We rent out automation to materials-testing laboratories, where customers change often and handle the equipment roughly.
We need a small six-axis robot arm on a floor pedestal, with a gripper, to carry specimens from a magazine to a tensile tester.

1. Volume: 4,000 a year.
2. Payload 5 kg at the tool face, gripper included. Reach 901 mm from the shoulder axis to the wrist centre.
3. Every axis turns at 200°/s or faster. The arm swings 150° each way about the upright, and the tool makes a full turn each way with its air connected.
4. It returns to a taught place within 0.05 mm.
5. The gripper holds flat specimens up to 12 mm thick and 1 kg, and reaches 100 mm in between the tester's grips.
6. Tool face to ISO 9409-1-31.5-4-M5.
7. On the forearm: ten 24 V signal wires, a network line and four air lines for 4 mm tube at 5 bar. Nothing hangs outside between foot and forearm.
8. It runs from our existing cabinet, which supplies six 200 V AC servo axes and 24 V brakes and reads positions on one serial line. The arm holds still when power fails and can be freed by hand.
9. The arm without pedestal weighs 60 kg at most. Lifted off and put back, it finds its taught places within 0.5 mm.
10. Shoulder axis 850 to 1,100 mm above a concrete floor; bolted footprint within 550 mm square. A scrap bin fills one corner, beyond 120 mm and 60 mm from the pedestal's centre lines.
11. Customers will run it into the ends of its travel at full speed. That may cost a small part, never a main structural part or a gear.
12. Dry rooms, IP40.
13. Three years of two-shift work without new internal cables.

The designer's answer:

**What the joints must hold**

1. *Load cases.* The tool face lies 82 mm beyond the wrist centre, so the 5 kg hang 0.98 m from the shoulder. I estimate the moving links at 14, 8, 4.5 and 1.5 kg. Stretched out level, the shoulder holds 9.81 × (14 × 0.20 + 8 × 0.55 + 4.5 × 0.83 + 1.5 × 0.92 + 5 × 0.98) = 169 N m. The same masses have an inertia of about 12.2 kg m².

2. *Lengths.* The lower arm is 448 mm. The wrist centre lies 451 mm ahead of the elbow and 42 mm above it: 448 + √(451² + 42²) = 901 mm. The last three axes meet in one point, which keeps the controller's sums simple.

3. *Strain wave reducers on all axes.* A planetary gear with 1 arcmin of play would let the tool wander 0.98 m × 0.00029 = 0.28 mm, nearly six times the allowance. Strain wave units have almost none, and their crossed-roller bearings carry the next link.

4. *Drives.* Torques are rated / peak; each motor stays below 6,000 rpm.
   - Axis 1: 600 W, 80 × 63/44 = 114.5:1, 118 / 304 N m, 288°/s. It lifts nothing; its peak gives 304 / 12.2 = 25 rad/s², leaving out the rotor.
   - Axis 2: 750 W, 120:1, 178 / 450 N m, 240°/s, against 169 N m.
   - Axis 3: 400 W, 80 × 25/20 = 100:1, 82 / 178 N m, 300°/s, against about 58 N m.
   - Axis 4: 100 W, 50 × 48/30 = 80:1, 17 / 52 N m, 400°/s.
   - Axis 5: 100 W, 50 × 30/24 = 62.5:1, 11 / 23 N m, 405°/s. With the load's centre 0.2 m from the wrist centre, axes 4 and 5 need about 10.1 N m.
   - Axis 6: 50 W, 50:1, 5.4 / 16.5 N m, 600°/s.

**A clear way for wires and air**

5. *Hollow axis 1.* A motor in line with axis 1 would save a gear pair but plug the only way up for the harness. The motor stands 55.5 mm to the side and drives a hollow reducer, which leaves a way 25 mm wide for a 14 mm bundle. The gears run at 13 m/s, so their teeth are helical and run in grease.

6. *Drives right, harness left.* A second bearing in the left cheeks of shoulder and elbow would stiffen the arm, but would have to surround the harness and line up across separate castings. So the right cheeks carry everything. At the elbow that cheek is a closed box, with walls of 7 and 5.5 mm whose middles are 21 mm apart. Even axis 1's whole peak gives 304,000 / (21 × 644 mm²) = 22 MPa in its middle, but more than double at the edge of the 28 mm window there, which the fatigue sum must include. The slender wrist does get a second bearing.

7. *Crossing the joints.* Jacketed cables would be too stiff to twist, so single wires, twisted pairs and hoses lie loose and greased. Under axis 1 they have 470 mm, or 170° / 0.47 m = 360° a metre. Axis 4 turns 270° each way, so its wires run on coiled flat cables in a bought capsule. A rotary union carries air past axis 6.

**Customers who hit the stops**

8. *A part that gives way.* At full speed the swing carries ½ × 12.2 × 5.0² ≈ 150 J. Rubber alone would pass a hard blow to the castings. Axis 1 therefore meets a rubber-sleeved 12 mm pin of soft steel, which bends at about 288 mm³ × 550 MPa / 10.5 mm = 15 kN. A steel seat spreads that into the gear case. Axes 2 and 3 have polyurethane buffers or pads; axis 4 has a floating dog, since it turns more than once.

**Stiff shells within 60 kg**

9. *Cast A356 aluminium.* Motors and reducers take 19 kg of the arm's 54. Iron has 2.7 times the density and would take the rest far past the limit. Walls run from 4.5 mm at the wrist to 10 mm at the shoulder. The closed boxes need sand cores, which high-pressure die casting would crush; gravity dies suit both cores and volume. They ask for 1 to 1.5° of draft, 1.5 mm of stock on machined faces and rounded inside corners.

10. *Moulded PC-ABS covers,* 2.5 mm thick, close the service openings. They carry no load, so they can come off without disturbing a joint.

**Standing beside the bin**

11. *Pedestal.* A 150 mm square steel tube with 5 mm walls stands on a 480 mm plate with one corner cut away. At peak shoulder torque the moving masses push sideways with 450 × 17.2 / 12.2 ≈ 630 N, so the floor sees 450 + 630 × 0.96 ≈ 1,100 N m. The tube bears 1,100,000 / 136,000 mm³ = 8 MPa.

12. *Refitting.* Two 6 mm pins stand 186 mm apart. One enters a close hole, the other a slot, so spacing errors can't jam them. With 0.03 mm of play at both pins, two fittings differ by at most 0.06 / 186, or 0.32 mm at full reach.

**Reaching between the grips**

13. *Gripper.* Two aluminium fingers, 140 mm long, leave sideways from a bought parallel gripper and stand 116 mm clear of its jaws. The gap opens to 16 mm. At 5 bar, 100 N on two rubber pads with friction 0.5 holds 100 N, ten times a 1 kg specimen. The valve shuts the jaws when current fails.

**Making**

- Eleven castings: gravity die cast, heat-treated to T6 outside, machined; all but the gear case painted.
- Pedestal: laser-cut plates and sawn tube, welded; the top plate is faced afterwards, so welding can't tilt the arm.
- Gears: hobbed from toughened 42CrMo4, nitrided and honed outside.
- Shafts: turned C45; bearing seats of the two input shafts ground.
- Motor plates, brackets, sheet covers: laser-cut.
- Covers and sleeves: injection-moulded; gaskets die-cut.
- Bought: motors with brakes and absolute encoders, reducers, belts, bearings, seals, twist capsule, connectors, union, gripper, release box.

**Assembly and service**

1. Build drive 1 on its gear case and lower it into the base; set the stop pin.
2. Bolt on the swing, then the lower arm with drives 2 and 3.
3. Add the elbow, drive 4, capsule and extension.
4. Add the fork, drive 5 and the tilt housing, then drive 6 with its harness already plugged in.
5. Lay and plug in the other tested harnesses; close the covers, the board cover before the arm covers.
6. Pin and bolt the arm to its pedestal; add the tool. Wire the release box into the brake lines beside the cabinet.

Belt motors slide on slotted plates and are tensioned with a spring balance. The elbow has a thread for a lifting eye.

**Check against the brief**

The model that follows doesn't yet have the stops of axis 5 and the thicker cheek roots called for below; both hold up its release.

- Volume: suits the processes; not costed.
- Payload and reach: 901 mm met. The 5 kg aren't shown yet, and can hold near the flange only: there the shoulder has 178 / 169, or 5%, in hand on estimated masses; with the load's centre 0.2 m from the wrist centre, axis 5 has 9% in hand and the shoulder 2%. The links must be weighed; if they are heavier, reducer 2 must grow. Bearing tilt ratings are to be confirmed.
- Speed and travel: met; slowest axis 240°/s, swing ±170°, tool ±400°.
- Return within 0.05 mm: to be tested.
- Gripper: opening 16 mm and reach 116 mm, met; its force so far out on the fingers is to be tested. At the pads, 164 mm off axis 6, the limit is 5.4 / (9.81 × 0.164) = 3.4 kg, less the fingers' share.
- Tool face: four M5 on 31.5 mm, pilot 40 mm, recess 20 mm, pin hole 5 mm; met.
- Forearm lines: ten wires, a network line and four 4 mm hoses run inside; met, though the gripper's valve uses two wires and two air lines, and its plug fills the only signal socket; the other eight wires need a splitter.
- Cabinet and brakes: connection and release are met by the fitted interfaces and a release box that comes with the arm and stands beside the cabinet. A button on the arm would work through the cabinet and its 24 V, so it would be dead in a power cut, and it would free all brakes at once. Each brake has two wires of its own, which pass through the box. With the cabinet locked off, a switch there picks one axis; while a button is held, two 12 V batteries of 1.2 Ah free that brake alone, cut off from the cabinet. At 0.35 A they last about 1.2 / 0.35 = 3 hours, and a charger keeps them full. A second person must still hold up whatever hangs on the freed axis, gripper and load included. Holding in a power cut isn't shown until the brakes' torques are confirmed: the shoulder's needs 175 / 120 = 1.5 N m.
- Arm mass: 54 kg of 60, met; the missing stops and thicker roots must fit in the 6 kg left. Refitting: about 0.35 mm with the pins' own shift, and 0.39 mm at the finger pads, against 0.5 mm; met on clean faces.
- Pedestal: shoulder at 959 mm, plate 480 mm, 10 mm clear of the bin; met.
- End-of-travel crashes: axis 1 to be tested, once the cheek roots and the edge of the elbow cheek's window are worked out for the pin's 15 kN × 84 mm = 1,260 N m, four times the drive's peak; and after a full-speed hit the swing must be lifted to change the pin. Axes 2, 3 and 4 are not worked out. Missed on axis 5, which has only a software limit. It needs buffered stops between fork and tilt housing that act before the gripper meets its valve or the forearm, and a range cut to suit, since both lie within the present ±130°; they are to be worked out together with the stops of axes 2 to 4. Axis 6 has no end to hit: only the union crosses it.
- IP40: to be tested. Where the board cover meets the arm cover, drafted edges that start from one height would leave about 0.6 + (47 + 5) × tan 1° = 1.5 mm, and 1.0 mm is the limit. So the arm covers reach 1 mm lower, which leaves 0.5 mm; the board cover comes off only after the left one. The cable housing beside them reaches 0.15 mm lower, or its seam would be 0.3 + 42 × tan 1° = 1.03 mm; now it is 0.9 mm.
- Cable life: to be tested, above all the twisting at axes 1 and 3.
- Fatigue: with all drives at peak I estimate 59 MPa at the roots of the shoulder and elbow cheeks, against a limit near 60. That leaves no margin and needs a load test. Before that the edge of the elbow cheek's window must be added to this sum, and the walls at these roots must be thickened; by how much has to be worked out, as what is added at the elbow cheek takes from the shoulder's 2%.

design.py (build123d, millimetres) builds the pieces and their assembly, and ends with product, the parts list, where each made piece names the folder of its shop programs. Its other words: bodies: what moves as one, the first standing still; joins: how the copies of a body hold; joints: a tree, each at 0 in the pose drawn; couples: gears, screws, belts and cables; followers: pushed along until they touch; order: each copy with the way it comes from, and how far; show: about six seconds of the product at work; stands: false if it is held, hung or bolted down; mounted: what a wall, door or bench holds; pushed: stays until it is moved on; yearly: how many are made in a year; spec: the ratings, loads, sizes and flows of such a product; drives: what moves each axis; tools: tool points with their payload; unit: two parts of one bought reducer or screw; harnesses: wires and cables with their ends, holds and runs, cut to length. Part 1 of 5:

FILE: design.py
"""Six-axis industrial arm, 5 kg at 901 mm, on a pedestal, with a specimen gripper.

Each link is drawn in its own frame at the robot's zero: x forward, y to the left, z up.
The drives sit on the right side and the harness runs on the left.
"""

import functools
import math
from collections import defaultdict, namedtuple
from contextlib import contextmanager

from build123d import *


Datum = namedtuple("Datum", "way level")  # a flat face: its outward normal, and where it lies along that axis
Holes = namedtuple("Holes", "side spots d depth")  # spots: the two other coordinates; a negative depth goes outward
Cut = namedtuple("Cut", "side u v", defaults=((-600, 600), (-600, 600)))  # all beyond the side, within these limits
Pocket = namedtuple("Pocket", "side u v r depth")
Link = namedtuple("Link", "rows along pull barrels step tail", defaults=((False, True), 16, None))
Motor = namedtuple("Motor", "watts torque square length flange pilot pcd screw shaft reach key cap grams neck end", defaults=(0, 0))  # neck, end: the shaft's shoulder and centre thread
Cup = namedtuple("Cup", "size ratio rated od flange pcd count screw body length out_d out_pcd out_screw shaft key hub grams")
Hollow = namedtuple("Hollow", "size ratio rated od flange pcd count screw body depth out_z length bore shaft out_d out_pcd out_count out_screw in_d in_pcd in_screw grams")
Belt = namedtuple("Belt", "pitch width teeth small large")
Shaft = namedtuple("Shaft", "bearing nose seat outer inner collar seal groove clip key key_length keys")
Socket = namedtuple("Socket", "thread pitch collar front rear plug reach")


def ring(pcd, count, first=0, at=(0, 0)):
    return [radial(pcd / 2, first + 360 * k / count, at) for k in range(count)]


def radial(radius, angle, at=(0, 0)):
    return at[0] + radius * math.cos(math.radians(angle)), at[1] + radius * math.sin(math.radians(angle))


def grid(us, vs):
    return [(u, v) for u in us for v in vs]


def ring_groove(side, spots, inner):
    """A face groove for an O-ring of this bore."""
    return Holes(side, spots, inner + 2 * GROOVE_WIDTH, GROOVE_DEPTH)


def centres(belt):
    """The distance between the pulleys at which the belt is taut."""
    straight = belt.pitch * (belt.teeth - (belt.small + belt.large) / 2) / 4
    return straight + math.sqrt(straight ** 2 - (belt.pitch * (belt.large - belt.small) / math.pi) ** 2 / 8)


# ---------------------------------------------------------------- Axes

SHOULDER_Z, ARM_LENGTH, ROLL_Z, FOREARM_LENGTH, FLANGE_X = 399, 448, 42, 451, 82
POSE = (39, -54, 45, 0, 86, 0)
RANGES = ((-170, 170), (-100, 130), (-200, 70), (-270, 270), (-130, 130), (-400, 400))
SPEEDS = (288, 240, 300, 400, 405, 600)
TORQUES = ((118, 304), (178, 450), (82, 178), (17, 52), (11, 23), (5.4, 16.5))  # rated and peak: the lesser of reducer and geared motor
AXIS = [(0, 0)]
SHOULDER, ELBOW_AXIS, ROLL_AXIS = [(0, SHOULDER_Z)], [(0, ARM_LENGTH)], [(0, ROLL_Z)]

PITCH = {3: 0.5, 4: 0.7, 5: 0.8, 6: 1, 8: 1.25, 10: 1.5, 12: 1.75}
CLEAR = {3: 3.4, 4: 4.5, 5: 5.5, 6: 6.6, 8: 9, 10: 11, 12: 13.5}
HEAD = {3: (5.5, 2.5), 4: (7, 3), 5: (8.5, 4), 6: (10, 5), 8: (13, 6), 10: (16, 8)}  # ISO 4762: head and key
KEYWAY = {2: (1.2, 1), 3: (1.8, 1.4), 4: (2.5, 1.8), 5: (3, 2.3), 6: (3.5, 2.8)}  # DIN 6885: depth in the shaft and in the hub
LEAD_IN, EDGE_BREAK = 0.5, 0.5
SLIP, RUN = 0.04, 0.08  # play of a pilot and of a running seat, on the diameter
TIGHT, SNUG, K5 = 0.03, 0.01, 0.006  # interference of a pressed pin, of a large bearing's ring and of a small one's
SLEEVE_PLAY, RUBBER_GRIP = 0.4, 1.03  # a moulded sleeve's play in its bore, and the oversize of a rubber bush
SLEEVE_ROOT, THIN_SLEEVE_ROOT, SLEEVE_LEAD_IN = 1.5, 1, 1  # radii at the root of a sleeve's flange, and its bore's chamfer, which clears them
SEAM = 0.3  # gap where two shells butt
MARK = (-1.25, 1.25)  # a notch on both sides of each joint; they line up at the axis's zero

# ---------------------------------------------------------------- Drives

MOTOR_1 = Motor(600, 1.91, 60, 122, 7, 50, 70, 5, 14, 25, 5, 54, 1900, 17, 5)
MOTOR_2 = Motor(750, 2.39, 80, 108, 8, 70, 90, 5, 19, 35, 6, 56, 2900, 22, 6)
MOTOR_3 = Motor(400, 1.27, 60, 114, 8, 50, 70, 5, 14, 25, 5, 54, 1500)
MOTOR_4 = MOTOR_5 = Motor(100, 0.32, 40, 90, 5, 30, 46, 3, 8, 22, 3, 34, 620)
MOTOR_6 = Motor(50, 0.16, 40, 72, 5, 30, 46, 3, 8, 20, 3, 32, 480, 10, 3)
REDUCER_1 = Hollow(32, 80, 118, 147, 11, 132, 12, 5, 115, 32.5, 25, 65.5, 36, 44, 97, 72, 12, 5, 54, 45, 4, (3260, 700, 400))
REDUCER_2 = Cup(32, 120, 178, 138, 12, 125, 12, 6, 113, 57, 80, 55, 10, 19, 6, 21.5, 3200)
REDUCER_3 = Cup(25, 80, 82, 107, 10, 96, 8, 5, 86, 46, 60, 42, 8, 12, 4, 19, 1500)
# Reducer 4 is ordered with its output drilled on 48, not on the catalogue's 46, so that the screws pass the roll shaft
REDUCER_4 = Hollow(20, 50, 25, 95, 8, 84, 12, 3, 74, 25.5, 19, 51.5, 21, 26, 62, 48, 8, 4, 34, 27.5, 3, (938, 276, 120))
REDUCER_5 = Cup(17, 50, 11, 79, 8, 71, 8, 3, 63, 19, 44, 25, 3, 8, 2, 11, 460)
REDUCER_6 = Cup(14, 50, 5.4, 73, 7, 65, 8, 3, 58, 28, 53, 46.5, 3, 8, 3, 14.5, 480)
DIRECT = {REDUCER_2: MOTOR_2, REDUCER_6: MOTOR_6}  # ordered with a long hub, which reaches the shoulder of the motor's shaft
MOTOR_PILOT, MOTOR_CAP = 2.5, 15
MOTOR_SOCKETS = {"M": (-6.5, 0), "E": (5.5, -3.2), "B": (7, 3.4)}  # power, encoder and brake, from the middle of the cap's flat
SOCKET_MOUTHS = {"Mini-Fit 2x2": (10, 10, 9.2), "Micro-Fit 2x2": (7.3, 7.3, 6.2), "JST GH 7": (10.4, 4.6, 3.2), "JST PH 2": (6.2, 4.9, 4.7)}
OUTPUT_PROUD, PILOT_DEPTH = 3, 2  # an output ring stands out of its housing, and centres in the next link
NECK_RISE, HUB_PROUD = 3, 0.5  # a hub on a shoulder stands proud of the shaft's end, so that the end screw clamps it
END_WASHERS = {3: (12, 3.2, 1), 5: (20, 5.3, 1.5), 6: (28, 6.6, 3)}
SPIGOT_6 = 38  # reducer 6 centres on its motor by this spigot, h7
GEAR_MODULE, PINION_TEETH, WHEEL_TEETH, GEAR_CENTRES, BACKLASH = 1, 44, 63, 55.5, 0.06  # the pinion passes the motor's pilot bore
FACE_MODULE = 2 * GEAR_CENTRES / (PINION_TEETH + WHEEL_TEETH)
HELIX = math.degrees(math.acos(GEAR_MODULE / FACE_MODULE))  # the pinion is right-handed; 1.1 pitches of overlap, for 13 m/s at top speed
BELT_3, BELT_4, BELT_5 = Belt(5, 9, 104, 20, 25), Belt(3, 9, 70, 30, 48), Belt(3, 6, 96, 24, 30)
TOOTH = {5: (1.17, 0.57, 3.2, 2.16), 3: (0.8, 0.38, 2, 1.28)}  # HTD: back and land from the pitch line, groove width and depth
BEARINGS = {"686": (6, 13, 5), "698": (8, 19, 6), "6001": (12, 28, 8), "6808": (40, 52, 7)}
BEARING_THIN = BEARINGS["6808"]
# An input shaft has a fixed bearing beside its pulley, a lip seal on its collar, and a floating bearing in the centre bore of the reducer's output
INPUT_3 = Shaft(BEARINGS["6001"], BEARINGS["698"], -15.5, -31, 29, 15, 5, 29.4, 1.2, 4, 10, (-24.5, 10))
INPUT_5 = Shaft(BEARINGS["698"], BEARINGS["686"], -12, -23, 12, 10, 4, 20, 1, 2, 8, (-18, 6))
CORD, GROOVE_WIDTH, GROOVE_DEPTH, SET_SCREW = 1.5, 2, 1.15, 5  # section of the O-rings and of their grooves, length of the set screws
GLAND_DEPTH, RING_LEAD, RING_LEAD_ANGLE = 2.2, 1.1, 20  # a bore that squeezes an O-ring, and its lead-in to ISO 3601-2
MOTOR_RINGS = {1: 53, 2: 73, 6: 33}  # O-rings under the flanges of the motors that stand in grease
MOTOR_1_AT = (-GEAR_CENTRES, 0)
BELT_3_LEAN = 1.2
MOTOR_3_AT = radial(centres(BELT_3), -90 - BELT_3_LEAN, ELBOW_AXIS[0])
MOTOR_4_AT = (0, ROLL_Z + centres(BELT_4))
MOTOR_5_AT = (-centres(BELT_5), 0)

# ---------------------------------------------------------------- Outer bodies
# Rows: place along the link, from and to across it, half width, corner radius. Tail: its end, and the radii below, above and beside.

DRAFT, FLANK_CROWN, SIDE_CROWN = 1.5, 4, 2
UPRIGHT, LEVEL = ((0, 0, 1), (0, 1, 0)), ((1, 0, 0), (0, -1, 0))
SWING = Link(((190, -101, 101, 101, 100), (216, -101, 101, 102, 100), (260, -96, 96, 109, 74), (310, -85, 85, 119, 38),
              (355, -78, 78, 122, 22), (SHOULDER_Z, -78, 78, 122, 22)), *UPRIGHT)
ARM = Link(((0, -78, 78, 56, 4), (15, -78, 78, 56, 4), (95, -67, 67, 56, 12), (150, -62, 62, 56.5, 22), (192, -62, 62, 79, 24),
            (228, -63, 63, 107, 22), (280, -64, 64, 115, 20), (400, -67, 67, 118, 18), (ARM_LENGTH, -67, 67, 118, 18)), *UPRIGHT, (True, True), 12)
ELBOW = Link(((-8, -62, 115, 57, 14), (20, -62, 115, 57, 14), (115, -39, 115, 57, 14), (175, -21, 107, 57, 16), (225, -14, 101, 55, 21),
              (276, -10, 94, 53, 28)), *LEVEL, (False, False), 9, (-72, 62, 46, 14))
FORK = Link(((-182, -50, 50, 51, 29), (-166, -49, 49, 55, 27), (-128, -48, 48, 71, 18), (-85, -48, 48, 73, 16), (-25, -45, 45, 73, 16),
             (0, -45, 45, 73, 16)), *LEVEL, step=12)
TILT = Link(((0, -44, 44, 36.5, 6), (5, -44, 44, 36.5, 6), (24, -40, 40, 36.5, 20), (41, -36.5, 36.5, 36.5, 35)), *LEVEL, (True, False), 5)
SWING_WALL, ARM_WALL, ELBOW_WALL, FORK_WALL, TILT_WALL, COVER_WALL = 10, 7, 7.5, 5, 4.5, 2.5
STOCK, BLEND = 1.5, 2.5  # castings: stock on machined faces, and radius of inside corners
COVER_SCREW, COVER_SINK, COVER_BOSS, COVER_DRAFT = 4, 8, 11.4, 1

# ---------------------------------------------------------------- Pedestal

STAND_HEIGHT = 560
FLOOR_PLATE, FLOOR_THICK, FLOOR_NOTCH = 480, 15, (110, 50)  # the notch clears the scrap bin
ANCHOR_HOLES, ANCHOR_D = [(-215, -215), (215, -215), (215, 27), (-215, 215)], 18
COLUMN, COLUMN_WALL, COLUMN_RADIUS = 150, 5, 10
TOP_PLATE, TOP_THICK, TOP_STOCK, TOP_VENT = 220, 18, 2, 60
GUSSET_REACH, GUSSET_HEIGHT, GUSSET_LAND, GUSSET_THICK = 140, 190, 15, 10
COLUMN_CLIP_THREADS = Holes(Datum("-Y", -COLUMN / 2), [(32, 290), (32, 200)], 5, 7)
COLUMN_EYE_HOLE = Holes(COLUMN_CLIP_THREADS.side, [(42, 445)], CLEAR[8], COLUMN_WALL + 3)
WELD_NUT_THREAD = Holes(Datum("-Z", 0), AXIS, 8, 6.5)  # DIN 929, inside the column

# ---------------------------------------------------------------- Base and drive 1

FOOT, FOOT_THICK, FOOT_RADIUS = 210, 18, 14
BASE_TOP, DRUM_RADIUS, BASE_WALL, BASE_DRAFT = 192, 104, 10, 1
BOX_REAR, BOX_WIDTH, BOX_HEIGHT = -140, 140, 186
FOOT_BOLTS = Holes(Datum("+Z", FOOT_THICK - 1), grid((-87, 87), (-87, 87)), CLEAR[12], FOOT_THICK)
FOOT_SEATS = Holes(FOOT_BOLTS.side, FOOT_BOLTS.spots, 28, -2)
FOOT_PINS = Holes(Datum("-Z", 0), [(62, 93), (62, -93)], 6.03, 11)
FOOT_SLOT = 7  # the second pin stands in a slot of this length, so that any robot goes on any pedestal, warm or cold
TOP_PLATE_THREADS = Holes(Datum("+Z", 0), FOOT_BOLTS.spots, 12, TOP_THICK + 4)
TOP_PLATE_PINS = Holes(TOP_PLATE_THREADS.side, FOOT_PINS.spots, 6 - TIGHT, 12)
CASE_D, CASE_PLAY, CASE_SEAT, CASE_BODY, CASE_FLOOR, CASE_BOTTOM = 188, 0.15, 180, 146, 150, 129
SUMP_D, PAD_WIDTH, PAD_REACH = 84, 66, 92.5  # round the wheel, and over the motor
BASE_FACES = [Cut(Datum("-Z", 0)), Cut(Datum("+Z", BASE_TOP)), Cut(Datum("-X", BOX_REAR))]
BASE_WINDOW = Pocket(Datum("-X", BOX_REAR - 10), (-50, 50), (32, 168), 10, 24)
BASE_RECESS = Holes(Datum("+Z", BASE_TOP), AXIS, CASE_D, BASE_TOP - CASE_SEAT)
BOTTOM_RECESS = Holes(Datum("-Z", 0), AXIS, 186, 6)
BOTTOM_OPENING, BOTTOM_COVER_THICK = 156, 2
GASKET_SHEET, GASKET = 1.5, 1.2  # free and squeezed
BOTTOM_THREADS = Holes(Datum("-Z", BOTTOM_RECESS.depth), ring(170, 6, 30), 4, 8)
CASE_THREADS = Holes(Datum("+Z", CASE_SEAT), ring(170, 6, 30), 8, 18)
PANEL_THREADS = Holes(Datum("-X", BOX_REAR), grid((-56, 56), (26, 100, 174)), 4, 8)
BASE_EARTH = Holes(Datum("-X", -122), [(-42, 48)], 5, 9)
BASE_EARTH_SEAT = Holes(BASE_EARTH.side, BASE_EARTH.spots, 14, -3)
PANEL_SIZE, PANEL_MIDDLE, PANEL_THICK = (126, 162), 100, 3
PANEL_FACE = Datum("-X", BOX_REAR - GASKET - PANEL_THICK)
SOCKETS = {"Power": Socket(36, 1.5, 41, 20, 14, 44, 78), "Signal": Socket(17, 1, 21, 12, 12, 21, 46), "User": Socket(12, 1, 15, 11, 10, 15, 32),
           "Network": Socket(12, 1, 15, 11, 10, 15, 32), "Air": Socket(8, 0.75, 11, 12, 10, 0, 0)}
PANEL_SOCKETS = {"Power": [(25, 92)], "Signal": [(-35, 106)], "User": [(-15, 78)], "Network": [(-28, 148)], "Air": grid((22, 39), (137, 154))}
PANEL_STUD, STUD_FLANGE, STUD_NUT = Holes(Datum("+X", BOX_REAR - GASKET), [(-10, 48)], 5, 10), (6.5, 0.8), (8, 4.7)  # the panel's earth, welded on inside
SOCKET_FRAME, SOCKET_FRAME_WINDOW, SOCKET_FRAME_THICK = (38, 24), (20, 19), 2
SOCKET_FRAME_THREADS = Holes(PANEL_FACE, ring(29, 2, 0, *PANEL_SOCKETS["Network"]), 3, PANEL_THICK + 1.5)
POINTER, POINTER_THICK = [(-119, -9), (-109, -9), (-104.5, -1), (-104.5, 1), (-109, 9), (-119, 9)], 8  # it stands opposite the swing's notch at zero
POINTER_THREADS = Holes(Datum("+Z", BOX_HEIGHT), grid((-114,), (-4.5, 4.5)), 3, 5.5)
POINTER_BOLTS = Holes(Datum("+Z", BOX_HEIGHT + POINTER_THICK), POINTER_THREADS.spots, CLEAR[3], POINTER_THICK + 2)

CASE_BOLTS = Holes(Datum("+Z", BASE_TOP - 4), CASE_THREADS.spots, CLEAR[8], 9)
CASE_BOLT_SEATS = Holes(CASE_BOLTS.side, CASE_BOLTS.spots, 14, -5)
CASE_BORE = Holes(Datum("+Z", BASE_TOP), AXIS, REDUCER_1.body, REDUCER_1.depth + 2)
REDUCER_1_THREADS = Holes(Datum("+Z", BASE_TOP), ring(REDUCER_1.pcd, REDUCER_1.count), 5, 11)
CASE_FACE, TUBE_1_D, TUBE_1_RING, PINION_ROOM = Datum("-Z", CASE_BOTTOM), 32, 31, 32
CASE_PASSAGES = [Holes(Datum("+Z", BASE_TOP + 20), AXIS, d, depth) for d, depth in ((REDUCER_1.body - 2 * STOCK, 53), (70, 73), (TUBE_1_D - 2 * STOCK, 103))]
CASE_PASSAGES += [Holes(Datum("-Z", CASE_BOTTOM - 20), [MOTOR_1_AT], MOTOR_1.pilot - 2 * STOCK, PINION_ROOM + 20 - STOCK)]
MOTOR_1_PILOT, TUBE_1_SEAT = Holes(CASE_FACE, [MOTOR_1_AT], MOTOR_1.pilot, PINION_ROOM), Holes(CASE_FACE, AXIS, TUBE_1_D, 11)
MOTOR_1_GROOVE, TUBE_1_GLAND = ring_groove(CASE_FACE, [MOTOR_1_AT], MOTOR_RINGS[1]), Holes(CASE_FACE, AXIS, TUBE_1_RING + 2 * CORD, GLAND_DEPTH)
MOTOR_1_THREADS = Holes(CASE_FACE, ring(MOTOR_1.pcd, 4, 45, MOTOR_1_AT), 5, 11)
PINION_CHAMBER = Holes(Datum("-Z", CASE_BOTTOM + 9), [MOTOR_1_AT], 55, 18)  # room for the grease that the teeth throw off
# The teeth dip 4 mm into 30 ml of fluid grease, NLGI 00. It is pumped in at the lower port, and the upper lets the air out; both face the connector panel
GREASE_PORTS, GREASE_PITCH, GREASE_PLUG = Holes(Datum("-X", -90.5), grid((0,), (138, 153)), 8, 13), 1, 8
GREASE_SEATS = GREASE_PORTS._replace(d=11, depth=-3)
BASE_POST_THREADS, POST = Holes(Datum("-Z", CASE_FLOOR + 1), [(63, -18), (0, 65), (0, -65)], 5, 10), 35
BASE_POST_SEATS = BASE_POST_THREADS._replace(d=11, depth=-3)
SLEEVE_FLANGE = 3
TUBE_1 = [(15, -SLEEVE_FLANGE), (25, -SLEEVE_FLANGE), (24.9, 0), ((TUBE_1_D - SLEEVE_PLAY) / 2, 0, SLEEVE_ROOT), (14.9, 100), (14.3, 102), (13.4, 102), (12.6, 100), (13.6, -1)]
TUBE_1_THREADS = Holes(CASE_FACE, ring(41, 2, 90), 3, 6)
TUBE_1_BOLTS = Holes(Datum("+Z", 0), TUBE_1_THREADS.spots, CLEAR[3], SLEEVE_FLANGE)
WHEEL_WIDTH, WHEEL_WEB, PINION_WIDTH, PINION_HUB, PINION_HUB_D = 13.5, 8, 14.5, 8, 26
WHEEL_BOLTS = Holes(Datum("-Z", -WHEEL_WEB), ring(REDUCER_1.in_pcd, 6), CLEAR[4], WHEEL_WEB + 1)

# ---------------------------------------------------------------- Swing

SWING_BOTTOM, SWING_GAP, SWING_COVER_Y, SWING_COVER_FROM = BASE_TOP + 2, 57, 106, 316
SADDLE_Z = 263
SADDLE = [(-112, 212), (-76, SADDLE_Z), (54, SADDLE_Z), (112, 206), (112, 490), (-112, 490)]
SWING_SEAT = BASE_TOP + REDUCER_1.out_z
SWING_FLOOR, SKIRT_BORE = SWING_SEAT + 15, 190  # the floor takes the arm's whole overturning moment to reducer 1
RELIEF_FROM, RELIEF_FLARE = 150, 20  # from this radius about axis 2 the gap flares in front, for the widening arm
SHOULDER_SEAT, SHOULDER_POCKET, SHOULDER_WEB = -94, 134, 7
CHEEK_SHELF = (307, 314)  # the web of reducer 2 runs down to a shelf on the outer wall, which closes the loaded cheek to a box
CHEEK_FEET, CHEEK_FOOT_THICK, CHEEK_FOOT_TOP = ((-110, -55), (30, 110)), 14, 285  # two feet carry that cheek's inner wall down to the floor
CHEEK_ROOT = 7  # the blend between the cheeks and the saddle
SWING_JOINT, SWING_SPLIT, STUB_TOP = 72, 250, 312  # where the cable housing laps the swing
SWING_FACES = [Cut(Datum("-Z", SWING_BOTTOM)), Cut(Datum("-Y", -SWING_COVER_Y), v=(SWING_COVER_FROM, 600)),
               Cut(Datum("+Y", SWING_JOINT), v=(SWING_SPLIT, 600)), Cut(Datum("+Y", SWING_GAP - 4), v=(STUB_TOP, 600))]
SKIRT = Holes(Datum("-Z", SWING_BOTTOM - 20), AXIS, SKIRT_BORE, SWING_SEAT - PILOT_DEPTH - STOCK - SWING_BOTTOM + 20)
STOP_RADIUS, STOP_ANGLE, STOP_PIN, STOP_SLEEVE, STOP_HEIGHT = 84, 170.5, 12, 20, 25
STOP_SEAT_TOP, STOP_SEAT_THICK, STOP_SEAT_PLAY = BASE_TOP - 5, 20, 0.2
STOP_PIN_HOLE = Holes(Datum("+Z", STOP_SEAT_TOP), [(-STOP_RADIUS, 0)], STOP_PIN, STOP_SEAT_THICK)
STOP_SEAT_NOTCH = Pocket(Datum("+Z", STOP_SEAT_TOP - STOP_SEAT_THICK), (-100, -73), (-27.5, 27.5), 4, -26)
STOP_SEAT_THREADS = Holes(STOP_SEAT_NOTCH.side, grid((-82,), (-20, 20)), 6, 11.5)
STOP_SEAT_BOLTS = Holes(STOP_PIN_HOLE.side, STOP_SEAT_THREADS.spots, CLEAR[6], STOP_SEAT_THICK)
STOP_PIN_THREAD = Holes(Datum("+Z", STOP_HEIGHT), AXIS, 4, 5)
STOP_HATCH = Holes(Datum("+Z", SWING_FLOOR), [(0, STOP_RADIUS)], 21, 21)
SWING_SEAL = (30, 52, 7)  # runs on the base tube and shuts the gear room at the top
SWING_PASSAGES = [Holes(Datum("-Z", SWING_BOTTOM), AXIS, SWING_SEAL[1] - 2 * STOCK, 40), Holes(Datum("+Z", SADDLE_Z + 5), AXIS, 84, 16),
                  STOP_HATCH, STOP_HATCH._replace(d=25, depth=-13)]
SWING_UNDERSIDE = Holes(Datum("-Z", SWING_SEAT - PILOT_DEPTH), AXIS, 140, -3)
SWING_PILOT = Holes(SWING_UNDERSIDE.side, AXIS, REDUCER_1.out_d, PILOT_DEPTH)
SWING_BOLTS = Holes(Datum("+Z", SWING_SEAT + 11), ring(REDUCER_1.out_pcd, REDUCER_1.out_count), CLEAR[5], 12)
SWING_BOLT_SEATS = Holes(SWING_BOLTS.side, SWING_BOLTS.spots, 11, -5)
SWING_SEAL_SEAT = Holes(Datum("+Z", SWING_FLOOR), AXIS, SWING_SEAL[1], 12)
SWING_GROOVE = ring_groove(Datum("-Z", SWING_SEAT), AXIS, MOTOR_RINGS[1])
SHOULDER_FLOOR = Holes(Datum("+Y", SHOULDER_SEAT + PILOT_DEPTH), SHOULDER, SHOULDER_POCKET - 6, -3)
SHOULDER_PILOT = Holes(SHOULDER_FLOOR.side, SHOULDER, REDUCER_2.out_d, PILOT_DEPTH)
SHOULDER_BOLTS = Holes(Datum("-Y", -SWING_COVER_Y), ring(REDUCER_2.out_pcd, 8, 0, SHOULDER[0]), CLEAR[10], 13)
SWING_COVER_SPOTS = [radial(60, a, SHOULDER[0]) for a in (40, 140)] + grid((-61, 61), (336,))
SWING_COVER_THREADS = [Holes(Datum(way, y), SWING_COVER_SPOTS, COVER_SCREW, 9) for way, y in (("-Y", -SWING_COVER_Y), ("+Y", SWING_COVER_Y))]
SWING_JOINT_THREADS = Holes(Datum("+Y", SWING_JOINT), grid((-52, 52), (274, 300)), 5, 9.5)
SWING_POST, SWING_POST_THREAD = 10, Holes(Datum("+Y", SWING_JOINT), [(-14, 302)], 5, 9.5)
TIE_PLATE, TIE_PLATE_THICK, TIE_AT, TIE_SLOT, TIE_BRIDGE = (31, 14), 3, 14, (7, 2.5), 9
BRACKET_WIDTH, BRACKET_THICK, BRACKET_BACK, BRACKET_HEIGHT, BRACKET_TIES = 16, 2, 11, 33, (12, 26)  # its back from its screw, and its ties from its foot
SADDLE_THREADS = Holes(Datum("+Z", SADDLE_Z), ring(96, 4, 45), 4, 8)
SADDLE_COVER, SADDLE_COVER_RADIUS, SADDLE_COVER_THICK = 96, 28, 1.5
STOP_BLOCK, STOP_BLOCK_AT, STOP_LUG_TOP, STOP_BLOCK_FOOT, SPACER_D = (24, 52, 16), (-61, 18), 300, 4, 8
STOP_BLOCK_THREADS = Holes(Datum("+Z", STOP_LUG_TOP), grid(STOP_BLOCK_AT[:1], (STOP_BLOCK_AT[1] - 16, STOP_BLOCK_AT[1] + 16)), 5, 10)
STOP_LUG_FACE = Pocket(STOP_BLOCK_THREADS.side, (-78, -44), (-12, 48), 10, -3)
SWING_MARKS = [Pocket(Datum("-Z", SWING_BOTTOM), (-105, -100), MARK, 1, 6), Pocket(Datum("+Y", -SWING_GAP), (-79, -74.5), [SHOULDER_Z + v for v in MARK], 1, 6)]
SHOULDER_WAY = 126  # the harness crosses axis 2 in a sleeve of this size, whose flange and collar make a labyrinth
SWING_HOUSING_FACES = [Cut(Datum("-Y", SWING_GAP)), Cut(Datum("-Y", SWING_JOINT), v=(0, STUB_TOP + SEAM)),
                       Cut(Datum("+Y", SWING_COVER_Y), v=(SWING_COVER_FROM, 600)), Cut(Datum("+Y", SWING_JOINT - 4), v=(0, SWING_SPLIT + SEAM))]
SWING_HOUSING_PASSAGES = [Holes(Datum("-Y", SWING_GAP - 20), SHOULDER, SHOULDER_WAY + 2, 30), Holes(Datum("+Y", SWING_COVER_Y + 20), SHOULDER, 80, 30)]
SWING_HOUSING_BOLTS = Holes(Datum("+Y", SWING_JOINT + 8), SWING_JOINT_THREADS.spots, CLEAR[5], 9)
SWING_HOUSING_SINKS = Holes(SWING_HOUSING_BOLTS.side, SWING_JOINT_THREADS.spots, 10, -40)
SWING_EARTH = Holes(Datum("+Y", SWING_JOINT + 2), [(-38, 326)], 5, 9)
SWING_EARTH_SEAT = Holes(SWING_EARTH.side, SWING_EARTH.spots, 14, -3)

# ---------------------------------------------------------------- Lower arm

# The arm covers reach below the board cover's top, since draft widens the seam between them
ARM_GAP, ARM_COVER_Y, ARM_COVER_FROM, BOARD_COVER_Y, BOARD_COVER_FROM, BOARD_COVER_TO = 58.5, 86, 205, 44, 96, 206
CROTCH, CROTCH_WALL = [(-80, 279), (5, 313), (34, 268), (80, 160), (80, 530), (-80, 530)], 5.5
CHEEK_BOX, CHEEK_WINDOW = (281, 425), Holes(Datum("-Y", -ARM_COVER_Y - 10), [(0, 355)], 28, 20)  # a second wall closes the loaded cheek to a box
# At the box's root both side walls thicken to haunches, which round the corners of the window over motor 3
HAUNCH, WINDOW_RADIUS = [(58, CHEEK_BOX[0]), (58, 250), (70, 250), (70, 360), (32, 302), (32, CHEEK_BOX[0])], 20
ARM_SEAT = SHOULDER_SEAT + REDUCER_2.length
MOTOR_2_SEAT, ELBOW_SEAT, MOTOR_3_SEAT = ARM_SEAT + 14, -69, -74
ARM_FACES = [Cut(Datum("-Y", -ARM_COVER_Y), v=(ARM_COVER_FROM, 600)), Cut(Datum("+Y", ARM_GAP), v=(ARM_COVER_FROM - 20, 600)),
             Cut(Datum("+Y", BOARD_COVER_Y), v=(BOARD_COVER_FROM, BOARD_COVER_TO))]
ARM_PASSAGES = [Holes(Datum("-Y", ARM_SEAT - STOCK), AXIS, REDUCER_2.od - 2 * STOCK, -40), Holes(Datum("-Y", -50), AXIS, MOTOR_2.pilot - 2 * STOCK, 40),
                Holes(Datum("+Y", 76), AXIS, SHOULDER_WAY - 2 * STOCK, 32), Holes(Datum("+Y", ELBOW_SEAT + STOCK), ELBOW_AXIS, REDUCER_3.od - 2 * STOCK, -20)]
REDUCER_2_SEAT = Holes(Datum("-Y", -55), AXIS, REDUCER_2.od, 55 + ARM_SEAT)
MOTOR_2_PILOT = Holes(Datum("-Y", ARM_SEAT), AXIS, MOTOR_2.pilot, 17)
REDUCER_2_THREADS = Holes(Datum("-Y", ARM_SEAT), ring(REDUCER_2.pcd, REDUCER_2.count), 6, 18)
MOTOR_2_FACE = Holes(Datum("+Y", MOTOR_2_SEAT), AXIS, 118, -3)
MOTOR_2_THREADS = Holes(MOTOR_2_FACE.side, ring(MOTOR_2.pcd, 4, 45), 5, 9.5)
ARM_POST_THREAD = Holes(MOTOR_2_FACE.side, [(-11, 51)], 5, 9.5)
MOTOR_2_GROOVE = ring_groove(MOTOR_2_FACE.side, AXIS, MOTOR_RINGS[2])
ARM_EARTH = ARM_POST_THREAD._replace(spots=[(16, 49)])
SHOULDER_SLEEVE_FACE = Holes(Datum("+Y", 54), AXIS, 138, -4)
SHOULDER_SLEEVE_SEAT = Holes(SHOULDER_SLEEVE_FACE.side, AXIS, SHOULDER_WAY, 8)
SHOULDER_SLEEVE = [(SHOULDER_WAY / 2 + u, *corner) for u, *corner in ((-1.4, -5), (0.05, -5), (0.1, 0, THIN_SLEEVE_ROOT), (5, 0), (4.95, 2.5), (0, 2.5, THIN_SLEEVE_ROOT),
                                                                      (-0.2, 9), (-1.6, 9), (-2.4, 1))]
REDUCER_3_SEAT = Holes(Datum("+Y", -ARM_GAP), ELBOW_AXIS, REDUCER_3.od, -ARM_GAP - ELBOW_SEAT)
REDUCER_3_THREADS = Holes(Datum("+Y", ELBOW_SEAT), ring(REDUCER_3.pcd, REDUCER_3.count, 22.5, ELBOW_AXIS[0]), 5, 14)
BEARING_3_SEAT = Holes(Datum("+Y", ELBOW_SEAT), ELBOW_AXIS, INPUT_3.bearing[1], -INPUT_3.seat)  # H7
BEARING_3_LIP = Holes(BEARING_3_SEAT.side, ELBOW_AXIS, 24, 19)
CIRCLIP_3_GROOVE = Holes(Datum("+Y", ELBOW_SEAT - 6.2), ELBOW_AXIS, INPUT_3.groove, 1.3)  # DIN 472
PLATE_3, PLATE_3_THICK, PLATE_3_SLOTS, SLOT_TRAVEL = (60, 92), 6, grid((-16, 16), (-39, 39)), 4
MOTOR_3_THREADS = Holes(Datum("+Z", PLATE_3_THICK), ring(MOTOR_3.pcd, 4, 45), 5, PLATE_3_THICK + 2)
PLATE_3_POCKET = Pocket(Datum("-Y", MOTOR_3_SEAT), (-51, 43), (211.5, 278), 10, -13)
PLATE_3_THREADS = Holes(PLATE_3_POCKET.side, [radial(v, -BELT_3_LEAN, radial(u, 90 - BELT_3_LEAN, MOTOR_3_AT)) for u, v in PLATE_3_SLOTS], 4, 11.5)
ARM_COVER_SPOTS = grid((-52, 52), (294, 385)) + [(0, ARM_LENGTH + 52)]
ARM_COVER_THREADS = [Holes(Datum(way, y), ARM_COVER_SPOTS, COVER_SCREW, 9) for way, y in (("-Y", -ARM_COVER_Y), ("+Y", ARM_COVER_Y))]
ARM_JOINT_THREADS = Holes(Datum("+Y", ARM_GAP), [(40, 219), (-44, 219), (-46, 277), (-2, 305)], 5, 11)
BOARD_COVER_THREADS = Holes(Datum("+Y", BOARD_COVER_Y), grid((-54, 54), (104,)) + grid((-50, 50), (180,)), COVER_SCREW, 9)
ARM_WEB, ARM_WEB_Z = 5, (70, 210)  # a web closes the arm to a box behind the board's window
RIB_X, RIB_Z, RIB_WIDTH = (-45, 45), (118, 192), 10  # two ribs on the web carry the board and the harness
LEDGE_Z = (160, CHEEK_BOX[0])  # the ledges for the plate of motor 3 run down into the flaring wall
RIB_FACE = Pocket(Datum("+Y", 0), (-42, 42), (106, 204), 10, -3)
BOARD_SIZE, BOARD_AT, BOARD_THICK = (68, 84), (10, 155), 1.6
BOARD_HOLES, BOARD_POST = grid((-29, 29), [z - BOARD_AT[1] for z in RIB_Z]), 8
BOARD_THREADS = Holes(RIB_FACE.side, [(BOARD_AT[0] + u, BOARD_AT[1] + v) for u, v in BOARD_HOLES], 3, 7.5)
ARM_CLIP_THREADS = Holes(RIB_FACE.side, grid((-34,), RIB_Z), 5, 12)
CELL_THREAD = Holes(RIB_FACE.side, [(-29.5, 150)], 5, 12)
ARM_HOUSING_FACES = [Cut(Datum("-Y", ARM_GAP)), Cut(Datum("+Y", ARM_COVER_Y)), Cut(Datum("+Y", ARM_GAP - 4), v=(-600, BOARD_COVER_TO - SEAM / 2))]
SLEEVE_D = 58
ARM_HOUSING_PASSAGES = [Holes(Datum("+Y", ARM_COVER_Y + 20), ELBOW_AXIS, SLEEVE_D - 2 * STOCK, 70), Pocket(Datum("+Y", ARM_COVER_Y + 20), (-36, 22), (190, 262), 10, 70)]
ARM_HOUSING_BOLTS = Holes(Datum("+Y", ARM_GAP + 7), ARM_JOINT_THREADS.spots, CLEAR[5], 8)
ARM_HOUSING_SEATS = [Holes(ARM_HOUSING_BOLTS.side, ARM_JOINT_THREADS.spots, 10, -3), Holes(ARM_HOUSING_BOLTS.side, ELBOW_AXIS, 80, -3)]
SLEEVE_BORE = Holes(ARM_HOUSING_BOLTS.side, ELBOW_AXIS, SLEEVE_D, 9)
ARM_HOUSING_CLIP = Holes(Datum("+Y", ARM_COVER_Y), [(-14, 280)], 5, 10)
SLEEVE = [(26.5, -14), (28.3, -14), ((SLEEVE_D - SLEEVE_PLAY) / 2, 0, SLEEVE_ROOT), (39, 0), (38.9, SLEEVE_FLANGE), (28.5, SLEEVE_FLANGE), (25.6, 0), (26, -12)]
SLEEVE_BOLTS = Holes(Datum("+Z", SLEEVE_FLANGE), ring(69, 2, 90), CLEAR[3], SLEEVE_FLANGE)
SLEEVE_THREADS = Holes(SLEEVE_BORE.side, [(x, ARM_LENGTH + y) for x, y in SLEEVE_BOLTS.spots], 3, 8)
ARM_MARKS = [Pocket(REDUCER_2_SEAT.side, (-79, -75), MARK, 1, 8), Pocket(Datum("+Y", -ARM_GAP), MARK, (ARM_LENGTH + 63.5, ARM_LENGTH + 68), 1, 6)]

# ---------------------------------------------------------------- Elbow housing, extension and drive 4

ELBOW_FRONT, ELBOW_REAR, ELBOW_TOP, TOP_COVER_SPAN, EXTENSION_FRONT = 175, -56, 97, (-10, 155), 272
ELBOW_HUB = ELBOW_SEAT + REDUCER_3.length
STOP_PADS, STOP_PADS_APART = (52, 88), 43  # here the casting rises through the top cover on both sides, for the buffers of axis 3
TOP_SEAT = Datum("+Z", ELBOW_TOP)
ELBOW_FACES = [Cut(Datum("+X", ELBOW_FRONT)), Cut(Datum("-X", ELBOW_REAR)), Cut(TOP_SEAT, (TOP_COVER_SPAN[0], STOP_PADS[0])), Cut(TOP_SEAT, (STOP_PADS[1], TOP_COVER_SPAN[1])),
               Pocket(TOP_SEAT, (STOP_PADS[0] - 22, STOP_PADS[1] + 22), (-STOP_PADS_APART / 2, STOP_PADS_APART / 2), 10, -25)]
ELBOW_PASSAGES = [Holes(Datum("-Y", ELBOW_HUB - PILOT_DEPTH - STOCK), AXIS, 96, -50), Holes(Datum("-Y", -52.5), AXIS, 108, -24),
                  Holes(Datum("+Y", 76), AXIS, 60, 36), Holes(Datum("+X", ELBOW_FRONT + 20), ROLL_AXIS, REDUCER_4.body - 2 * STOCK, 40),
                  Pocket(Datum("-X", ELBOW_REAR - 22), (-33, 33), (16, 93), 6, 29.5)]
ELBOW_FLOOR = Holes(Datum("-Y", ELBOW_HUB - PILOT_DEPTH), AXIS, 94, -3)
ELBOW_PILOT = Holes(ELBOW_FLOOR.side, AXIS, REDUCER_3.out_d, PILOT_DEPTH)
ELBOW_BOLTS = Holes(Datum("+Y", ELBOW_HUB + 10), ring(REDUCER_3.out_pcd, 8), CLEAR[8], 11)
ELBOW_BOLT_SEAT = Holes(ELBOW_BOLTS.side, AXIS, 59, -3)
REDUCER_4_BORE = Holes(Datum("+X", ELBOW_FRONT), ROLL_AXIS, REDUCER_4.body, 13)
REDUCER_4_THREADS = Holes(REDUCER_4_BORE.side, ring(REDUCER_4.pcd, REDUCER_4.count, 0, ROLL_AXIS[0]), 3, 9)
EXTENSION_THREADS = Holes(REDUCER_4_BORE.side, ring(104, 4, 45, ROLL_AXIS[0]), 5, 13)
LEAD_WAY = Holes(REDUCER_4_BORE.side, [(24.5, 92.5)], 17, 14)  # for the leads of the twist capsule
TOP_COVER_THREADS = Holes(TOP_SEAT, grid((0, 96, 145), (-46, 46)), COVER_SCREW, 9)
REAR_COVER_THREADS = Holes(Datum("-X", ELBOW_REAR), grid((-40, 40), (30, 66)), COVER_SCREW, 8.5)
EYE_THREAD = Holes(Datum("+Z", 113), [(-26, 0)], 8, 17)  # for a lifting eye
EYE_SEAT = Holes(EYE_THREAD.side, EYE_THREAD.spots, 26, -4)
SMALL_PLATE, SMALL_PLATE_THICK, SMALL_PLATE_SLOTS = (42, 68), 3, grid((0,), (-28, 28))
HOOK_D, PLATE_3_HOOKS, SMALL_PLATE_HOOKS = 5, grid((0,), (-38, 38)), grid((-13,), (-27, 27))  # a spring balance pulls the belt taut by these holes
SMALL_PLATE_THREADS = Holes(Datum("+Z", SMALL_PLATE_THICK), ring(MOTOR_4.pcd, 4, 45), 3, SMALL_PLATE_THICK + 1.5)
MOTOR_4_LUGS = Pocket(Datum("+Z", 76), (104, 121), (-42, 42), 5, -22)
MOTOR_4_THREADS = Holes(Datum("-X", MOTOR_4_LUGS.u[1]), [(v, MOTOR_4_AT[1]) for _, v in SMALL_PLATE_SLOTS], 4, 12)
BELT_4_X = 137
ELBOW_CLIP_THREAD, LOOP_CLIP_THREAD = Holes(Datum("+Z", 58), [(4, 19)], 5, 9), Holes(Datum("+Z", -20), [(112, 40)], 5, 8)
FRONT_CLIP_THREAD, ELBOW_EARTH = Holes(Datum("+Z", 65), [(137, 30)], 5, 9), Holes(Datum("+Z", 64), [(6, -24)], 5, 9)
ELBOW_EARTH_SEAT = ELBOW_EARTH._replace(d=13, depth=-3)
ELBOW_MARK, EXTENSION_MARK = Pocket(Datum("-Y", -58), MARK, (66, 76), 1, 2.5), Pocket(Datum("+X", EXTENSION_FRONT), (52, 57), [ROLL_Z + v for v in MARK], 1, 6)
EXTENSION_FACES = [Cut(Datum("-X", ELBOW_FRONT)), Cut(Datum("+X", EXTENSION_FRONT))]
EXTENSION_PASSAGES = [Holes(Datum("-X", ELBOW_FRONT - 20), ROLL_AXIS, REDUCER_4.od - 2 * STOCK, 36), Holes(Datum("+X", EXTENSION_FRONT + 20), ROLL_AXIS, 48, 42)]
EXTENSION_PILOT = Holes(Datum("-X", ELBOW_FRONT), ROLL_AXIS, REDUCER_4.od, 12)
EXTENSION_BOLTS = Holes(Datum("+X", ELBOW_FRONT + 9), EXTENSION_THREADS.spots, CLEAR[5], 10)
EXTENSION_SINKS = Holes(EXTENSION_BOLTS.side, EXTENSION_THREADS.spots, 10, -90)
WELL_PLUG_SEATS = Holes(Datum("+X", EXTENSION_FRONT - 1.5), EXTENSION_THREADS.spots, 13.5, -2)  # flush plugs shut the bolt wells
EXTENSION_WAYS = [Pocket(Datum("-X", ELBOW_FRONT), y, (70, 98), 5, 12) for y in ((-31, -16), (16, 31))]  # they pass over the capsule's stay and leads
ROLL_BEARING_SEAT = Holes(Datum("+X", EXTENSION_FRONT), ROLL_AXIS, BEARING_THIN[1] - SNUG, 13)
ROLL_SEAT = ELBOW_FRONT + REDUCER_4.out_z
ROLL_SHAFT_LENGTH, ROLL_FLANGE, ROLL_FLANGE_D, ROLL_BORE, ROLL_JOURNAL = 82, 11.5, 68, 19, BEARING_THIN[0] + SNUG
TUBE_4_D, TUBE_4_ENDS, GLUE_GAP = 20, (-73, 38), 0.1  # the long seat keeps the tube's free end within 0.3 of the axis
END_BUSH = [(ROLL_BORE / 2 + u, z) for u, z in ((0, 0), (0.45, 0), (0.45, 5), (2.5, 5), (2.5, -3), (1.5, -3), (0.4, -1.8))]
ROLL_SHAFT = [(REDUCER_4.out_d / 2, -PILOT_DEPTH), (ROLL_FLANGE_D / 2, -PILOT_DEPTH), (ROLL_FLANGE_D / 2, ROLL_FLANGE), (ROLL_JOURNAL / 2, ROLL_FLANGE),
              (ROLL_JOURNAL / 2, 72), (19.98, 73), (19.98, ROLL_SHAFT_LENGTH - 1), (19.4, ROLL_SHAFT_LENGTH), (10.25, ROLL_SHAFT_LENGTH),
              (ROLL_BORE / 2, ROLL_SHAFT_LENGTH - 1.25), (ROLL_BORE / 2, TUBE_4_ENDS[1]), ((TUBE_4_D + GLUE_GAP) / 2, TUBE_4_ENDS[1]),
              ((TUBE_4_D + GLUE_GAP) / 2, 2.5), (10.55, 2), (14.5, 2), (14.5, 0), (REDUCER_4.out_d / 2, 0)]
# The floating stop of axis 4: 164 degrees each way to the fixed pin, and half the slot more
DOG_THICK, DOG_TAB, DOG_PIN_R, DOG_PIN, DOG_SLOT = 5, (42, 12), 27, 6, 216
DOG_X = ROLL_SEAT + ROLL_FLANGE + DOG_THICK / 2
DOG_STOP_HOLE = Holes(Datum("-Z", -17), [(DOG_X, 0)], 8 - TIGHT, 17)
DOG_CLIP, DOG_GROOVE, DOG_GROOVE_Z = (37.5, 1.75), 1.85, ROLL_FLANGE + DOG_THICK + 0.2  # DIN 471
ROLL_SHAFT_BOLTS = Holes(Datum("+Z", 7), ring(REDUCER_4.out_pcd, REDUCER_4.out_count, 22.5), CLEAR[4], 8)
ROLL_SHAFT_SINKS = Holes(ROLL_SHAFT_BOLTS.side, ROLL_SHAFT_BOLTS.spots, 7.5, -5)
ROLL_SHAFT_PIN = Holes(Datum("-Z", 0), [(0, -DOG_PIN_R)], DOG_PIN - TIGHT, ROLL_FLANGE + 1)
ROLL_SHAFT_THREADS = Holes(Datum("+Z", ROLL_SHAFT_LENGTH), ring(30, 6), 4, 10)
ROLL_SHAFT_DOWELS = Holes(ROLL_SHAFT_THREADS.side, ring(30, 2, 30), 4 - TIGHT, 7)  # they take axis 4's torque to the fork
# All wires cross axis 4 on the coiled flat cables of a twist capsule. Its hub sits on the roll shaft and feeds them in through a window; a stay holds its case
CAPSULE_D, CAPSULE_HUB_D, CAPSULE_COLLAR_D, CAPSULE_STAY, CAPSULE_LUG, CAPSULE_WIDTH, CAPSULE_COLLAR = 80, 48, 60, 40, 3, 18, 10
CAPSULE_STAY_THREAD = Holes(REDUCER_4_BORE.side, [(-24, 87.5)], 3, 7.5)
CAPSULE_OUTLET = Holes(Datum("-Z", 0), [(24, 44)], 11, 8)
CAPSULE_INLET = Pos(0, 24, CAPSULE_WIDTH + 5.5) * Rot(60, 0, 0)
CAPSULE_THREAD = Holes(Datum("+X", CAPSULE_COLLAR_D / 2), [(0, CAPSULE_WIDTH + CAPSULE_COLLAR / 2)], 3, 10)
ROLL_SHAFT_WINDOW = Pocket(Datum("+Y", 20), (-7, 7), (40, 63), 5, 15)
PULLEY_4_WEB, PULLEY_4_FACE, PULLEY_4_RIM = 12, 11, 50
PULLEY_4_BOLTS = Holes(Datum("-Z", -PULLEY_4_WEB), ring(REDUCER_4.in_pcd, 6), CLEAR[3], PULLEY_4_WEB + 1)

# ---------------------------------------------------------------- Forearm fork and wrist

FORK_REAR, FORK_GAP, FORK_COVER_Y, FORK_COVER_FROM, FORK_TOP = EXTENSION_FRONT + 1 - FOREARM_LENGTH, 37.5, 59, -130, 46

FORK_HUB = ROLL_SEAT + ROLL_SHAFT_LENGTH - FOREARM_LENGTH
THROAT_X = -74
THROAT = [(-97, 60), (THROAT_X, 30), (THROAT_X, -30), (-97, -60), (60, -60), (60, 60)]
WRIST_SEAT = -46
FORK_FACES = [Cut(Datum("-X", FORK_REAR)), Cut(Datum("+Y", FORK_GAP), (FORK_COVER_FROM, 600)), Cut(Datum("-Y", -FORK_COVER_Y), (FORK_COVER_FROM, 600))]
FORK_DECK = Pocket(Datum("+Z", FORK_TOP), (-173, -78), (-FORK_GAP + 0.5, 60), 5, -6)
THROAT_HOLE = Holes(Datum("+X", THROAT_X + 5), AXIS, 40, 12)
FORK_PASSAGES = [THROAT_HOLE._replace(d=THROAT_HOLE.d - 2 * STOCK), Pocket(Datum("+Z", FORK_TOP + 22), (-162, -119), (-29, 29), 6, 34),
                 Holes(Datum("+Y", WRIST_SEAT + STOCK), AXIS, REDUCER_5.od - 2 * STOCK, -15)]
FORK_PILOT = Holes(Datum("-X", FORK_REAR), AXIS, BEARING_THIN[0], FORK_HUB - FORK_REAR)
FORK_WAY = Holes(Datum("-X", FORK_HUB), AXIS, 20, 10)
FORK_BOLTS = Holes(Datum("+X", FORK_HUB + 8), ROLL_SHAFT_THREADS.spots, CLEAR[4], 9)
FORK_BOLT_SEAT = Holes(FORK_BOLTS.side, AXIS, THROAT_HOLE.d, -3)
FORK_DOWELS = Holes(FORK_WAY.side, ROLL_SHAFT_DOWELS.spots, 4.02, 10)
DECK_THREADS = Holes(FORK_DECK.side, grid((-166,), (-22, 22)) + grid((-97,), (-28, 28)), 3, 6)
DECK_PLATE, DECK_THICK = ((-172, -92), (-35, 35)), 3
DECK_FACE = Datum("+Z", FORK_TOP + DECK_THICK)
DECK_SOCKETS = {"User": [(-132, 0)], "Network": [(-152, 0)], "Air": grid((-130, -146), (-21, 21))}
REDUCER_5_SEAT = Holes(Datum("+Y", -FORK_GAP), AXIS, REDUCER_5.od, -FORK_GAP - WRIST_SEAT)
REDUCER_5_THREADS = Holes(Datum("+Y", WRIST_SEAT), ring(REDUCER_5.pcd, REDUCER_5.count, 22.5), 3, 8.5)
BEARING_5_SEAT = Holes(Datum("+Y", WRIST_SEAT), AXIS, INPUT_5.bearing[1], -INPUT_5.seat)  # H7
BEARING_5_LIP = Holes(BEARING_5_SEAT.side, AXIS, 16, 15)
CIRCLIP_5_GROOVE = Holes(Datum("+Y", WRIST_SEAT - 4.9), AXIS, INPUT_5.groove, 1.1)  # DIN 472
PLATE_5_POCKET = Pocket(Datum("-Y", WRIST_SEAT), (-120, -87), (-36, 36), 5, -3)
MOTOR_5_THREADS = Holes(PLATE_5_POCKET.side, [(MOTOR_5_AT[0], v) for _, v in SMALL_PLATE_SLOTS], 4, 12)
BELT_3_Y, BELT_5_Y = -93.5, -64
FORK_COVER_SPOTS = grid((-66,), (-35, 35)) + [(34, 0)]
FORK_COVER_THREADS = [Holes(Datum(way, y), FORK_COVER_SPOTS, COVER_SCREW, 9) for way, y in (("-Y", -FORK_COVER_Y), ("+Y", FORK_COVER_Y))]
FORK_JOINT_THREADS = Holes(Datum("+Y", FORK_GAP), grid((-113, -90), (-31, 31)), 4, 7.5)
FORK_PINS = Holes(FORK_JOINT_THREADS.side, grid((-101.5,), (-33, 33)), 5 - TIGHT, 6)  # two dowels put the support bearing in line with reducer 5
FORK_HOUSING_PINS = Holes(Datum("-Y", FORK_GAP), FORK_PINS.spots, 5.02, 7)
FORK_EARTH, TILT_EARTH = Holes(Datum("+Z", -36), [(-150, 0)], 4, 6.5), Holes(Datum("+X", -24), [radial(22.5, 135)], 4, 6.5)
FORK_EARTH_SEAT, TILT_EARTH_SEAT = (holes._replace(d=11, depth=-3) for holes in (FORK_EARTH, TILT_EARTH))
FORK_MARKS = [Pocket(Datum("-X", FORK_REAR), (50.5, 57), MARK, 1, 5), Pocket(Datum("+Y", -FORK_GAP), MARK, (42.5, 47), 1, 5)]
FORK_HOUSING_FACES = [Cut(Datum("-Y", FORK_GAP)), Cut(Datum("+Y", FORK_COVER_Y)), Cut(Datum("+Y", FORK_GAP - 4), (-600, FORK_COVER_FROM + SEAM))]
FORK_HOUSING_PASSAGES = [Holes(Datum("+Y", FORK_COVER_Y + 15), AXIS, 48, 52), Pocket(Datum("+Y", FORK_COVER_Y + 15), (-145, -80), (-23, 23), 6, 52)]
FORK_HOUSING_BOLTS = Holes(Datum("+Y", FORK_GAP + 6), FORK_JOINT_THREADS.spots, CLEAR[4], 7)
FORK_HOUSING_SEATS = Holes(FORK_HOUSING_BOLTS.side, FORK_JOINT_THREADS.spots, 8, -3)
TILT_BEARING_SEAT = Holes(Datum("-Y", FORK_GAP), AXIS, BEARING_THIN[1] - SNUG, BEARING_THIN[2])
FORK_CLIP_THREAD = Holes(Datum("+Y", 50), [(-56, -14)], 5, 8)
FORK_CLIP_SEAT = Holes(FORK_CLIP_THREAD.side, FORK_CLIP_THREAD.spots, 16, -3)
TILT_HUB, TILT_NOSE, TILT_INSIDE = WRIST_SEAT + REDUCER_5.length, 38, -21.5
JOURNAL = Holes(Datum("+Y", FORK_GAP + BEARING_THIN[2]), AXIS, BEARING_THIN[0] - 0.02, BEARING_THIN[2] + 0.6)  # g6: it floats in the support bearing
TILT_FACES = [Cut(Datum("+X", TILT_NOSE)), Cut(JOURNAL.side)]
JOURNAL_BORE = Holes(JOURNAL.side, AXIS, 33, 14)
# A sleeve is pressed into the journal and keyed in a notch. The wrist harness is tied to its finger and leaves along the tangent, so that axis 5 winds it as a coil
JOURNAL_NOTCH = Pocket(JOURNAL.side, (-25, -12), (-2.5, 2.5), 2, 3.5)
WRIST_FLANGE, WRIST_KEY = 2, (2.5, 4.8, 3)
WRIST_SLEEVE = [(JOURNAL_BORE.d / 2 + u, z) for u, z in ((-2.5, -7), (-0.4, -7), (0.05, -6), (0.1, 0), (2.5, 0), (2.45, WRIST_FLANGE), (-3, WRIST_FLANGE))]
TIE_FINGER, TIE_FINGER_AT, TIE_FINGER_TURN, TIE_RISE = (3, 10, 21), 16, -45, 19
TIE_HOLE = Holes(Datum("+X", TIE_FINGER_AT + TIE_FINGER[0] / 2), [(0, 13.5)], 4, 5)
MOTOR_6_WAY = Holes(Datum("+X", TILT_NOSE), AXIS, 54, 11)
MOTOR_6_CORNERS = MOTOR_6_WAY._replace(spots=ring(45, 4, 45), d=12)  # milled with the adapter's seat, 1.8 clear of the corners of the motor's flange
TILT_PASSAGES = [Holes(Datum("+X", TILT_NOSE + 20), AXIS, MOTOR_6_WAY.d - 2 * STOCK, 31), Holes(Datum("+Y", 62), AXIS, JOURNAL_BORE.d - 2 * STOCK, 36),
                 Holes(Datum("-Y", TILT_HUB - PILOT_DEPTH - STOCK), AXIS, 66, -24)]
TILT_FLOOR = Holes(Datum("-Y", TILT_HUB - PILOT_DEPTH), AXIS, 65, -3)
TILT_PILOT = Holes(TILT_FLOOR.side, AXIS, REDUCER_5.out_d, PILOT_DEPTH)
TILT_BOLTS = Holes(Datum("+Y", TILT_HUB + 3.5), ring(REDUCER_5.out_pcd, 8), CLEAR[3], 4.5)
TILT_SINKS = Holes(TILT_BOLTS.side, TILT_BOLTS.spots, 6.2, -4)
NOSE_THREADS = Holes(Datum("+X", TILT_NOSE), ring(REDUCER_6.pcd, REDUCER_6.count, 22.5), 3, 6)
NOSE_SEAT = Holes(NOSE_THREADS.side, AXIS, 58, PILOT_DEPTH + 0.5)
TILT_MARK = Pocket(Datum("-Y", -36), MARK, (41.5, 46), 1, 9)
ADAPTER_THICK = 6
ADAPTER = [(MOTOR_6.pilot / 2 + 0.3, 0), (27.2, 0), (27.2, -PILOT_DEPTH), (28.5, -PILOT_DEPTH), ((NOSE_SEAT.d - SLIP) / 2, LEAD_IN - PILOT_DEPTH), ((NOSE_SEAT.d - SLIP) / 2, 0),
           (36, 0), (36.5, 0.5), (36.5, ADAPTER_THICK), (SPIGOT_6 / 2 + 0.3, ADAPTER_THICK), (SPIGOT_6 / 2, ADAPTER_THICK - 0.3), (SPIGOT_6 / 2, 3.8), (MOTOR_6.pilot / 2, 3.8),
           (MOTOR_6.pilot / 2, 0.3)]
MOTOR_6_GROOVE, ADAPTER_MARK = ring_groove(Datum("-Z", 0), AXIS, MOTOR_RINGS[6]), Pocket(Datum("+Z", ADAPTER_THICK), MARK, (35.5, 40), 1, 4)
ADAPTER_BOLTS = Holes(Datum("+Z", ADAPTER_THICK), NOSE_THREADS.spots, CLEAR[3], 7)
ADAPTER_THREADS = Holes(ADAPTER_BOLTS.side, ring(MOTOR_6.pcd, 4, 45), 3, 7.5)
FLANGE_SEAT = TILT_NOSE + ADAPTER_THICK + REDUCER_6.length
FLANGE_THICK = FLANGE_X - FLANGE_SEAT
# Tool face to ISO 9409-1-31.5-4-M5: pilot 40 h8, recess 20 H7, pin hole 5 H7
FLANGE = [(REDUCER_6.out_d / 2, -PILOT_DEPTH), (29, -PILOT_DEPTH), (29, 3.5), (28.5, 4), (19.99, 4), (19.99, FLANGE_THICK - 0.5), (19.5, FLANGE_THICK),
          (10.5, FLANGE_THICK), (10, FLANGE_THICK - 0.5), (10, 0), (REDUCER_6.out_d / 2, 0)]
FLANGE_BOLTS = Holes(Datum("+Z", 1.9), ring(REDUCER_6.out_pcd, 8, 22.5), CLEAR[3], 3)
